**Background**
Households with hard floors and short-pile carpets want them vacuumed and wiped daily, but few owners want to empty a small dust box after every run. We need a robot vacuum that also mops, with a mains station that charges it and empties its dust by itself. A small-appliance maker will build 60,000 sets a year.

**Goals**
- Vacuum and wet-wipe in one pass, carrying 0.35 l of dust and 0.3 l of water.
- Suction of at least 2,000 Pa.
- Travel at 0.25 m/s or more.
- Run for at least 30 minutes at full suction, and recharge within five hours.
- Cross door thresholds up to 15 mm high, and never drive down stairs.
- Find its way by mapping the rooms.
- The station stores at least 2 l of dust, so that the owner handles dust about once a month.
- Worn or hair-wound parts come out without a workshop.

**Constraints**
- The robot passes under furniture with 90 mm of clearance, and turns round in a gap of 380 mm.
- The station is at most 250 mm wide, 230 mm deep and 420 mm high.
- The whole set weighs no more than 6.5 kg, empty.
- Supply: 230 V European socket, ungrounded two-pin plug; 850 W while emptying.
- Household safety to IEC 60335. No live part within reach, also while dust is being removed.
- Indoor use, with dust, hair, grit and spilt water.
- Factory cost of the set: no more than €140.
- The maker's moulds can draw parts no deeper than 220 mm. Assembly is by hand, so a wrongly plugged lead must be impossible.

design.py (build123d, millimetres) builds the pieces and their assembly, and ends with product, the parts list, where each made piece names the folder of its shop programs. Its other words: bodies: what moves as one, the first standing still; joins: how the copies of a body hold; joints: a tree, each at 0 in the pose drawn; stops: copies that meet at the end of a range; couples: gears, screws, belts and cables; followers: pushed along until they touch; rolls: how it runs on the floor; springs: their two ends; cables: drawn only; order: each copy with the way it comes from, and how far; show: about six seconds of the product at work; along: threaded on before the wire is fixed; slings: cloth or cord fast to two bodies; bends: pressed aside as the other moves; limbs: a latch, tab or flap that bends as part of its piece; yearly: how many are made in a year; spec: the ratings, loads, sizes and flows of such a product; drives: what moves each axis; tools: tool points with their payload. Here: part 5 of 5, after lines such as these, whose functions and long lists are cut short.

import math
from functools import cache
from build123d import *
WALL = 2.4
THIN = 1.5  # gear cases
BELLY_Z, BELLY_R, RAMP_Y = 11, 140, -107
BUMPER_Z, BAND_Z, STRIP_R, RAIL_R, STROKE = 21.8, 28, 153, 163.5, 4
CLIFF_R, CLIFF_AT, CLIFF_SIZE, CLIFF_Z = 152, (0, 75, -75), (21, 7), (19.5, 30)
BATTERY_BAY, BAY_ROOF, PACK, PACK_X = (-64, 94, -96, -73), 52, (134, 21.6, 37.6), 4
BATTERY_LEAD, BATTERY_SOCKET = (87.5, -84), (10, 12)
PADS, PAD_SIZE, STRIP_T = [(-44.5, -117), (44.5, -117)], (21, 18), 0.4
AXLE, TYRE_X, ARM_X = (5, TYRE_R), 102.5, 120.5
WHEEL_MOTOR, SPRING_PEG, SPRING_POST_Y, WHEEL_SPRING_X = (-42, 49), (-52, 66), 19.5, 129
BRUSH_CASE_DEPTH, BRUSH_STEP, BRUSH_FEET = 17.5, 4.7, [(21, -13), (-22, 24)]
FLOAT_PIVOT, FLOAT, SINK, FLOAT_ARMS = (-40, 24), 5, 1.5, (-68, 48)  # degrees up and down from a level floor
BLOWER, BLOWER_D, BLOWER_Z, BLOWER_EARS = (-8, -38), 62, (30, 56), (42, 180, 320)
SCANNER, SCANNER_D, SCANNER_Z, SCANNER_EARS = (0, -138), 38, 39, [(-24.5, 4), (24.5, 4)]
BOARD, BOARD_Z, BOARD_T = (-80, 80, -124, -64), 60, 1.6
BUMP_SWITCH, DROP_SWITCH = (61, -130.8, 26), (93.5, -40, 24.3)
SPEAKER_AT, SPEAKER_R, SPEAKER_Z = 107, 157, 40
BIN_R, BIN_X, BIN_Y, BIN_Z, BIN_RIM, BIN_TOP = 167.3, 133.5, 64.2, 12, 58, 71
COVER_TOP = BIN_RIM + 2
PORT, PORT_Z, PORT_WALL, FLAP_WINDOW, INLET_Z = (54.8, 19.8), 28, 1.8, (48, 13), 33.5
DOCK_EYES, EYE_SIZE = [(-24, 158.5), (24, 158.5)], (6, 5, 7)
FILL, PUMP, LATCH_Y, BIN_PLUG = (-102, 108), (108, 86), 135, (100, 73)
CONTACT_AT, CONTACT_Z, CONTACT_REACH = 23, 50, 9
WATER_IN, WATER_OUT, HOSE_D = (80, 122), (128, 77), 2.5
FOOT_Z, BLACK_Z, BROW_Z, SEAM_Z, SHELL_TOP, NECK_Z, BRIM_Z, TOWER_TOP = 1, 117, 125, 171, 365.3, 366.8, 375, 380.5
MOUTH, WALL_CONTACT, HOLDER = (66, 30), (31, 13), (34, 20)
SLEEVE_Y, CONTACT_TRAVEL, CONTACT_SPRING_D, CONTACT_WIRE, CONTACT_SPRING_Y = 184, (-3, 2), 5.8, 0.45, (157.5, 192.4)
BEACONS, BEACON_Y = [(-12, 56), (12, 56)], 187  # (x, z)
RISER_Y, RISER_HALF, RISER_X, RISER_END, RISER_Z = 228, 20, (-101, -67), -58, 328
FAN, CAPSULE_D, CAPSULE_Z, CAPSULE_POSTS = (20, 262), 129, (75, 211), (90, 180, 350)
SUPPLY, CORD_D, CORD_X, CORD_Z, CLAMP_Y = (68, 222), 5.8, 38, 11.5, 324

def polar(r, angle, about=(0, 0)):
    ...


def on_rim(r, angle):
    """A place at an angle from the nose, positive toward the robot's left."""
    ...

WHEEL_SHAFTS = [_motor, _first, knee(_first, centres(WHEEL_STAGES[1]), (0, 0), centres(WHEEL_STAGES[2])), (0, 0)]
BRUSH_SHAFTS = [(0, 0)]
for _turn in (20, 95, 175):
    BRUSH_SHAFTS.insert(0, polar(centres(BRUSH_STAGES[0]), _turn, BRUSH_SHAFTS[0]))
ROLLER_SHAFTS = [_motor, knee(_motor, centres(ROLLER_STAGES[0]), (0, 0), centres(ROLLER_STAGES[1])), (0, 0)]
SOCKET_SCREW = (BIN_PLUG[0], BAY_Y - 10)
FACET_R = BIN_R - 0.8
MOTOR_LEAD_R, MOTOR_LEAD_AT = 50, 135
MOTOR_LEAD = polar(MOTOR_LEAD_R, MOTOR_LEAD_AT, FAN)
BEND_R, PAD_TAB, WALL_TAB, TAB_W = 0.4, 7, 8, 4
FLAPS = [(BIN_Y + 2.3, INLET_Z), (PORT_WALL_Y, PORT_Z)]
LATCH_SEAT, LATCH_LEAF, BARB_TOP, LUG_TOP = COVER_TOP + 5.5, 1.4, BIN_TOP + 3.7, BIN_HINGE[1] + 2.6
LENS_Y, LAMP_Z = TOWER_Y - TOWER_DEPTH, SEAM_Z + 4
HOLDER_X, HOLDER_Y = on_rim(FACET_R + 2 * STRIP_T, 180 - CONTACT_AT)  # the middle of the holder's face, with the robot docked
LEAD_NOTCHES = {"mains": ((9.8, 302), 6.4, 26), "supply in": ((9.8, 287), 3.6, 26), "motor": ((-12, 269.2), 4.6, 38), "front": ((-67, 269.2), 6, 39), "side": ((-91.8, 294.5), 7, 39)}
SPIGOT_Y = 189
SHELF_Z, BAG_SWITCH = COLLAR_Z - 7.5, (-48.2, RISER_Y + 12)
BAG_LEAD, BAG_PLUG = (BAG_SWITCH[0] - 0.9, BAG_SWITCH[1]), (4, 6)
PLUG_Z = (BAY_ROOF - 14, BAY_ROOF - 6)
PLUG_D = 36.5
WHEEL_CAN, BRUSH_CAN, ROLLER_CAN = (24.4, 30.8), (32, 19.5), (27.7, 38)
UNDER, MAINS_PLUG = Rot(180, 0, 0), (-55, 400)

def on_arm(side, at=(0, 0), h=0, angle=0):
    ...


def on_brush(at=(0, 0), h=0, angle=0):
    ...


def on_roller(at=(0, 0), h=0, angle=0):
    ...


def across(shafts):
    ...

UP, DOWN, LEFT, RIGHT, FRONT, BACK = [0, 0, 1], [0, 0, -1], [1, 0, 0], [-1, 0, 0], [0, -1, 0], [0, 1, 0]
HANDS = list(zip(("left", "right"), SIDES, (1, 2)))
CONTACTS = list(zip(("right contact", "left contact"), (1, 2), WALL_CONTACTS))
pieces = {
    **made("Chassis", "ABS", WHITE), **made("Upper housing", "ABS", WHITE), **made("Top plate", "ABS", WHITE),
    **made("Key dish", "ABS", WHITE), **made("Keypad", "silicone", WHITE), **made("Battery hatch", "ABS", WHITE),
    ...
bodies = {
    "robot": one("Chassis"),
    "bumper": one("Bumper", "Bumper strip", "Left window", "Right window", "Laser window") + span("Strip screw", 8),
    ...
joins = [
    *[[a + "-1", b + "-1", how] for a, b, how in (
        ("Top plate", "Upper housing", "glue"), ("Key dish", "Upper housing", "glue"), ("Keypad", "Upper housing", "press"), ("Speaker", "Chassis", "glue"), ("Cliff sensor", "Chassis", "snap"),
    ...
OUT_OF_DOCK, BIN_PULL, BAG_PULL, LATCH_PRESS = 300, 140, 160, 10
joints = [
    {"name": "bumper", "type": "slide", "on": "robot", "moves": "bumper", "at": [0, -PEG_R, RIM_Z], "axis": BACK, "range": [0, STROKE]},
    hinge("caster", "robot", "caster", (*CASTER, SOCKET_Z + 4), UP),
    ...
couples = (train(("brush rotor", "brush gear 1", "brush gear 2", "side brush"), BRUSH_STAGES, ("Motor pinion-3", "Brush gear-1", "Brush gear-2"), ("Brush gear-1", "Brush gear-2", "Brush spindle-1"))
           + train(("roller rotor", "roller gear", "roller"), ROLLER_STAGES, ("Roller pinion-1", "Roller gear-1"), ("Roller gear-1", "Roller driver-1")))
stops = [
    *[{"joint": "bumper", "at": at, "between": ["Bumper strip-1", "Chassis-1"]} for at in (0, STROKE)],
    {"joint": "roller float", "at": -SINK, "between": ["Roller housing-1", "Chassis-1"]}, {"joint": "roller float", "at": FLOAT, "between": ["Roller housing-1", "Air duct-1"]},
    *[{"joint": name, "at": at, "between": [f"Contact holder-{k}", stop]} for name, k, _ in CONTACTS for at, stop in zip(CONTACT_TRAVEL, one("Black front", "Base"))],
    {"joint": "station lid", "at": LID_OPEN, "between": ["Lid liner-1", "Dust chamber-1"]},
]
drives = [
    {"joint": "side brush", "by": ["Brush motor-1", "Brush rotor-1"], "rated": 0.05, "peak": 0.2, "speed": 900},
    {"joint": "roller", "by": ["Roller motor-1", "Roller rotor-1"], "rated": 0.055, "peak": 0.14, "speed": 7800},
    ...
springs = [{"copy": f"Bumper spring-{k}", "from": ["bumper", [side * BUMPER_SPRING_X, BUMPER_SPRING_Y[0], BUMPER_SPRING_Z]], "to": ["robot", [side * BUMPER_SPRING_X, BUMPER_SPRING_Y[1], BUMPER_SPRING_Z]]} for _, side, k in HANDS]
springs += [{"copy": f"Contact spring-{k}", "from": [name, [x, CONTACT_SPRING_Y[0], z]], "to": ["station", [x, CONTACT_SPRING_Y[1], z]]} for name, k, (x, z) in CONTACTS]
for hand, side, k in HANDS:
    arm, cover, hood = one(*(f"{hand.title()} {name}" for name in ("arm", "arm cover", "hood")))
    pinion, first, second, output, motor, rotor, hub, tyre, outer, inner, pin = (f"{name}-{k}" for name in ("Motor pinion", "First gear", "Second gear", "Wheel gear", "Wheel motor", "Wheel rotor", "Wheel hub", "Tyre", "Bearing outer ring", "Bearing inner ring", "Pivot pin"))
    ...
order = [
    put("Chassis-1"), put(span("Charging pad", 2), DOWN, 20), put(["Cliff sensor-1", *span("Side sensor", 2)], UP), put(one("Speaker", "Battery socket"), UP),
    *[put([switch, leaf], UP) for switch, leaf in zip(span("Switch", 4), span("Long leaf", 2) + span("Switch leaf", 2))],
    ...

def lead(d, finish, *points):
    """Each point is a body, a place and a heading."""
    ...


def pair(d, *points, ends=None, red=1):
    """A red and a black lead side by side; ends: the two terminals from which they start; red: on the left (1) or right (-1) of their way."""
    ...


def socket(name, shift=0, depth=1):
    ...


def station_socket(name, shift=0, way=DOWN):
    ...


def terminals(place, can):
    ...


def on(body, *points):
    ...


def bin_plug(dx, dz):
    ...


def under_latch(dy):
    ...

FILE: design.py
def notch(name, way, below=3, shift=0):
    (x, y), _, top = LEAD_NOTCHES[name]
    return (x + shift * abs(way[1]), y + shift * abs(way[0]), top - below), way


RED, WIRE, HOSE = "#c02020 plastic", "black rubber", "clear"
HOSE_Z = COVER_TOP + 3 * HOSE_D + 0.3
BATTERY_CORES = ((1.8, RED, -1), (1, WIRE, 0), (1.8, WIRE, 1))  # plus, thermistor, minus, in the order of the socket's poles
WHEEL_POLES, WHEEL_POLE_PITCH = {"left": 7, "right": 8}, 1.25  # JST GH, counted from +x: 1 and 2 the motor, 3 to 5 the encoder, 6 and 7 the drop switch
ROLLER_TERMINALS = terminals(on_roller(ROLLER_SHAFTS[0], 0, across(ROLLER_SHAFTS)), ROLLER_CAN)
BRUSH_TERMINALS = terminals(on_brush(BRUSH_SHAFTS[0], BRUSH_CASE_DEPTH + THIN, across(BRUSH_SHAFTS)) * UNDER, BRUSH_CAN)
cables = [
    *[lead(d, finish, *on("robot", ((PACK_X + PACK[0] / 2, BATTERY_LEAD[1] + 2.5 * k, 22), LEFT), ((BATTERY_LEAD[0], BATTERY_LEAD[1] + 2.5 * k, PLUG_Z[0]), UP))) for d, finish, k in BATTERY_CORES],
    *[lead(d, finish, ("robot", (BATTERY_LEAD[0], BATTERY_LEAD[1] + 2.5 * k, BAY_ROOF + WALL + 1.2), UP), socket("battery", 3.96 * k, 8)) for d, finish, k in BATTERY_CORES],
    *pair(1.4, ("roller unit", ROLLER_TERMINALS[0], RIGHT), *on("robot", ((26, -26, 49), (0.3, -1, 0.6)), ((35, -35, 54), (1, -1, 0.4)), ((41, -48, 61), (0, -1, 0.4))), socket("roller"), ends=ROLLER_TERMINALS),
    *pair(1.4, *on("robot", ((*polar(BLOWER_D / 2, -8, BLOWER), 47), LEFT), ((32, -45, 56), UP)), socket("blower", 3, 6)),
    lead(1.4, WIRE, *on("robot", ((*polar(BLOWER_D / 2, -15, BLOWER), 49), LEFT), ((29, -49, 57), UP)), socket("blower", -3, 6)),  # speed and its signal
    *pair(1.2, *on("robot", (BRUSH_TERMINALS[0], UP), ((-92, -82, 70), (1, -0.2, -0.3))), socket("side brush", 1), ends=BRUSH_TERMINALS),
    *pair(1, *on("robot", ((*polar(SCANNER_D / 2, 40, SCANNER), SCANNER_Z + 8), (1, 0.2, 0)), ((26, -131, 55), (0.2, -0.2, 1))), socket("scanner", -1.25)),
    lead(1.4, WIRE, *on("robot", ((*polar(SCANNER_D / 2, 40, SCANNER), SCANNER_Z + 5), (1, 0.2, 0)), ((29, -131, 54), (0.2, -0.2, 1))), socket("scanner", 1.25)),  # serial line
    lead(1.6, WIRE, *on("robot", ((-CLIFF_SIZE[0] / 2 - 1, -CLIFF_R, CLIFF_Z[1] + 1), RIGHT), ((-30, -140, 48), (0, 0.3, 1))), socket("cliff")),
    lead(2.4, WIRE, *on("robot", ((BIN_PLUG[0] - 7, SOCKET_SCREW[1] + 4, BOARD_Z + 3), FRONT), ((92, -20, 66), FRONT), ((70, -48, 68), (-1, -0.5, 0))), socket("bin")),
    *pair(1, *on("robot", ((*on_rim(SPEAKER_R + 2.4, SPEAKER_AT), SPEAKER_Z + 11), (-1, 0, 0.6)), ((124, 48, 57), RIGHT), ((100, 47.8, 57), RIGHT), ((86, 30, 62), FRONT), ((76, -8, 65), (-0.7, -1, 0)), ((30, -43, 67), (-1, -0.9, 0))), socket("speaker")),
    lead(1.4, RED, *on("robot", ((PADS[1][0] - PAD_SIZE[0] / 2 - 0.6, PADS[1][1], BELLY_Z + PAD_TAB), UP), ((39, -131, 54), (0.1, -0.2, 1))), socket("pads", -1)),
    lead(1.4, WIRE, *on("robot", ((PADS[0][0] + PAD_SIZE[0] / 2 + 0.6, PADS[0][1], BELLY_Z + PAD_TAB), UP), ((0, -108, 44), LEFT), ((42, -131, 54), (0.1, -0.5, 1))), socket("pads", 1)),
    # bin
    lead(1.2, RED, *on("bin", ((*on_rim(FACET_R - 12, 180 - CONTACT_AT), COVER_TOP + 1), (1, -0.3, 0)), ((76, 139, COVER_TOP + 1), (1, -0.4, 0)), ((92, 116, COVER_TOP + 1), FRONT)), bin_plug(-3.5, 1.5)),
    lead(1.2, WIRE, *on("bin", ((*on_rim(FACET_R - 12, 180 + CONTACT_AT), COVER_TOP + 1), (1, -0.2, 0)), ((-42, 140.5, COVER_TOP + 1), LEFT), *under_latch(9.6), ((50, 139, COVER_TOP + 2.5), LEFT), ((76, 138, COVER_TOP + 2.5), (1, -0.4, 0)), ((90.5, 116, COVER_TOP + 2.5), FRONT)), bin_plug(-5.5, 1.5)),
    lead(1.6, WIRE, *on("bin", ((DOCK_EYES[0][0], DOCK_EYES[0][1] - EYE_SIZE[1] / 2, COVER_TOP + 4), FRONT), *under_latch(11.4), ((50, 141, COVER_TOP + 4.5), LEFT), ((77, 139.5, COVER_TOP + 4.3), (1, -0.4, 0)), ((93.5, 116, COVER_TOP + 4), FRONT)), bin_plug(-5, 4.5)),
    lead(1.6, WIRE, *on("bin", ((DOCK_EYES[1][0], DOCK_EYES[1][1] - EYE_SIZE[1] / 2, COVER_TOP + 4), FRONT), ((36, 146, COVER_TOP + 6), LEFT), ((77, 140.5, COVER_TOP + 6.5), (1, -0.4, 0)), ((95.5, 116, COVER_TOP + 4), FRONT)), bin_plug(-7.5, 4.5)),
    *pair(1, *on("bin", ((PUMP[0], PUMP[1] - 4, BIN_Z + 40), UP), ((PUMP[0], PUMP[1] - 4, COVER_TOP), UP), ((BIN_PLUG[0] + 6, BIN_PLUG[1] - 4, COVER_TOP + 4), FRONT))),
    lead(HOSE_D, HOSE, *on("bin", ((*WATER_IN, BIN_Z + 3), UP), ((*WATER_IN, COVER_TOP), UP), ((85.5, 114.4, HOSE_Z), (1, -1.4, 0)), ((100.5, 93.6, HOSE_Z), (1, -1.4, 0)), ((PUMP[0] - 2, PUMP[1], COVER_TOP), DOWN), ((PUMP[0] - 2, PUMP[1], BIN_Z + 44), DOWN))),
    lead(HOSE_D, HOSE, *on("bin", ((PUMP[0] + 2, PUMP[1], BIN_Z + 44), UP), ((PUMP[0] + 2, PUMP[1], COVER_TOP), UP), ((119, 81.5, HOSE_Z), (2, -1, 0)), ((*WATER_OUT, COVER_TOP), DOWN), ((*WATER_OUT, BIN_Z), DOWN))),
    lead(CORD_D, WIRE, *on("station", ((*polar(22, -40, MAINS_PLUG), PLUG_D / 2), (0.77, -0.64, 0)), ((14, 370, 3), LEFT), ((CORD_X, 346, CORD_Z), FRONT), ((CORD_X, CLAMP_Y - 2, CORD_Z), FRONT), ((22, 301, 20), RIGHT), notch("mains", RIGHT, 4)), station_socket("mains", way=RIGHT)),
    lead(3, WIRE, *on("station", ((SUPPLY[0] - 12, SUPPLY[1] + 17, 26), BACK), ((40, 277, 23), (-1, 0.8, 0)), notch("supply in", RIGHT, 4)), station_socket("supply in", way=RIGHT)),
    lead(4, WIRE, *on("station", ((*polar(38, MOTOR_LEAD_AT, FAN), 122), (-1, 1, -0.6)), ((*MOTOR_LEAD, 100), DOWN), ((*MOTOR_LEAD, CAPSULE_Z[0]), DOWN), ((-13, 272, 61), FRONT), ((-12, 255, 48), DOWN), notch("motor", BACK)), station_socket("motor", way=(0, 0.3, -1))),
    *pair(1.4, *on("station", ((SUPPLY[0] - 18, SUPPLY[1] + 17, 35), BACK), ((14, 252, 50), RIGHT), ((-50, 252, 44), RIGHT), notch("front", BACK, 5.5)), station_socket("supply out", way=(0, 0.1, -1))),
    *pair(1, *on("station", ((0, LENS_Y + 10.4, LAMP_Z), BACK), ((-20, 186, 150), DOWN), ((-44, 200, 110), RIGHT), ((-56, 214, 190), BACK), ((-58, 262, 100), (-0.3, 0.5, -1)), ((-100, 290, 52), DOWN), notch("side", LEFT, 2, -1)), station_socket("lamp"), red=-1),
    *pair(1, *on("station", ((*BAG_LEAD, SHELF_Z - 8), DOWN), ((-54, 250, 200), DOWN), ((-66, 272, 130), BACK), ((-76, 292, 230), BACK), ((-100, 299, 52), DOWN), notch("side", LEFT, 2, 1.5)), station_socket("bag")),
]
for hand, side, k in HANDS:
    hand_side = lambda *points: on("robot", *[((side * x, y, z), (side * u, v, w)) for (x, y, z), (u, v, w) in points])
    ends = terminals(on_arm(side, WHEEL_SHAFTS[0], 0, across(WHEEL_SHAFTS)), WHEEL_CAN)
    motor_poles, encoder_poles, switch_poles = (((WHEEL_POLES[hand] + 1) / 2 - pole) * WHEEL_POLE_PITCH for pole in (1.5, 4, 6.5))
    cables += [
        *pair(1.2, (f"{hand} arm", ends[0], [-side, 0, 0]), *hand_side(((74, -50, 31), (-1, -1, 0)), ((72, -56, 54), UP)), socket(f"{hand} wheel", motor_poles), ends=ends),  # motor, with a slack loop for the arm's drop
        lead(1.8, WIRE, (f"{hand} arm", (side * (ARM_X - WHEEL_CAN[1] - 1), WHEEL_MOTOR[0] + 8.5, WHEEL_MOTOR[1] + 2), [-side, 0, 0]), *hand_side(((73, -40, 39), (-0.5, -1, -0.4)), ((68, -54, 51), (-0.1, -0.3, 1))), socket(f"{hand} wheel", encoder_poles)),  # encoder, with a slack loop for the arm's drop
        *pair(1, *hand_side(((DROP_SWITCH[0], DROP_SWITCH[1] - 6.4, DROP_SWITCH[2] + 1.5), FRONT), ((78, -57, 48), (-0.2, 0, 1))), socket(f"{hand} wheel", switch_poles)),
        lead(1.8, WIRE, *hand_side(((*on_rim(CLIFF_R, CLIFF_AT[1]), 58), UP), ((142, -54, 67), (-0.4, -1, 0)), ((108, -100, 68), (-1, -0.4, 0))), socket(f"{hand} sensor")),
        *pair(1, *hand_side(((BUMP_SWITCH[0] - 6.4, BUMP_SWITCH[1], BUMP_SWITCH[2] + 3), RIGHT), ((55, -129, 37), UP), ((58, -131, 57), UP)), socket(f"{hand} bumper")),
        lead(1.4, RED if side > 0 else WIRE, (f"{hand} contact", (side * HOLDER_X, HOLDER_Y + WALL_TAB, CONTACT_Z + WALL_CONTACT[1] / 2), BACK), (f"{hand} contact", (side * HOLDER_X, SLEEVE_Y + 4, CONTACT_Z + WALL_CONTACT[1] / 2), BACK),
             *on("station", ((side * 55, 205, 60), (-side, 0.6, 0)), ((-56 + 2 * side, 236, 57), (-0.3, 1, 0)), notch("front", BACK, 3.4, side)), station_socket("contacts", 2 * side)),
        *pair(1, *on("station", ((BEACONS[k - 1][0], BEACON_Y + 1, BEACONS[0][1]), BACK), ((-36, 232 + 4 * k, 60), (-0.6, 1, 0)), ((-80, 266, 56), (-1, 0.6, 0)), ((-100, 288, 46), (0, 0.6, -1)), notch("side", LEFT, 4.5, 1.3 * side)), station_socket("beacon", side), red=-side),  # both anodes on the middle pole
    ]

flap_limb = lambda name, copy, y, z: {"name": name, "of": copy, "box": [[-30, -1, -12], [30, 2, 4]], "at": [0, y + 0.5, z + 4], "axis": LEFT, "range": [0, 60]}
spin = lambda n: {"side brush": 360 * n, "roller": 720 * n, "blower": 1080 * n, "laser head": 540 * n}

product = {
    "name": "Robot vacuum with mop and emptying station",
    "yearly": 60000,
    "pieces": pieces, "bodies": bodies, "joins": joins, "joints": joints, "stops": stops, "couples": couples, "drives": drives, "springs": springs,
    "limbs": [{"name": "bin latch", "of": "Bin latch-1", "box": [[-15, LATCH_Y + 8, 55], [15, 175, 80]], "at": [0, LATCH_Y + 8, LATCH_SEAT + 0.8], "axis": RIGHT, "range": [0, LATCH_PRESS]},
              flap_limb("inlet flap", "Flap-1", *FLAPS[0]), flap_limb("emptying flap", "Flap-2", *FLAPS[1])],
    "slings": [["Throat boot-1", "robot", "roller unit"]],  # a rubber bellows, fast to both, that folds as the roller unit floats
    "bends": [*[[f"Long leaf-{k}", "Bumper strip-1"] for k in (1, 2)], *[[f"Switch leaf-{k}", f"Wheel motor-{k}"] for k in (1, 2)]],
    "followers": [{"joint": name, "between": [f"Wall contact-{k}", f"Bin contact-{k}"], "toward": -1} for name, k, _ in CONTACTS],
    "rolls": {"along": FRONT, "wheels": [["left wheel", "Tyre-1"], ["right wheel", "Tyre-2"], ["caster roller", "Caster roller-1"], ["tail roller", "Tail roller-1"]]},
    "tools": [{"on": "Bin-1", "at": [0, 105, 35], "payload_kg": 0.4}],  # water and dust
    "cables": cables,
    "order": order,
    "show": [
        {"move": {"roll": 40, "dock": 40, "caster": 180, **spin(1)}, "seconds": 1},
        {"move": {"roll": 280, "dock": 280, "inlet flap": 50, **spin(4)}, "seconds": 2, "steady": True},
        {"move": {"bumper": STROKE, "roller float": FLOAT - 1}, "seconds": 0.3},
        {"move": {"roll": 240, "dock": 240, "caster": 360, "bumper": 0, "roller float": 0, "inlet flap": 0, **spin(5)}, "seconds": 0.7},
        {"move": {"roll": 0, "dock": 0, "laser head": 4320}, "seconds": 1.5},
        {"move": {"station fan": 2160, "emptying flap": 55}, "seconds": 0.8, "steady": True},
        {"move": {"station lid": 85, "emptying flap": 0}, "seconds": 1},
    ],
    "spec": {"grams": 6500, "size": [None, None, TOWER_TOP], "volts": 230, "watts": 850,
             "flows": [{"of": "air", "in": [0, SPIGOT_Y + 3, PORT_Z], "out": [RISER_END - 4, RISER_Y, RISER_Z], "bore": 18}]},
}
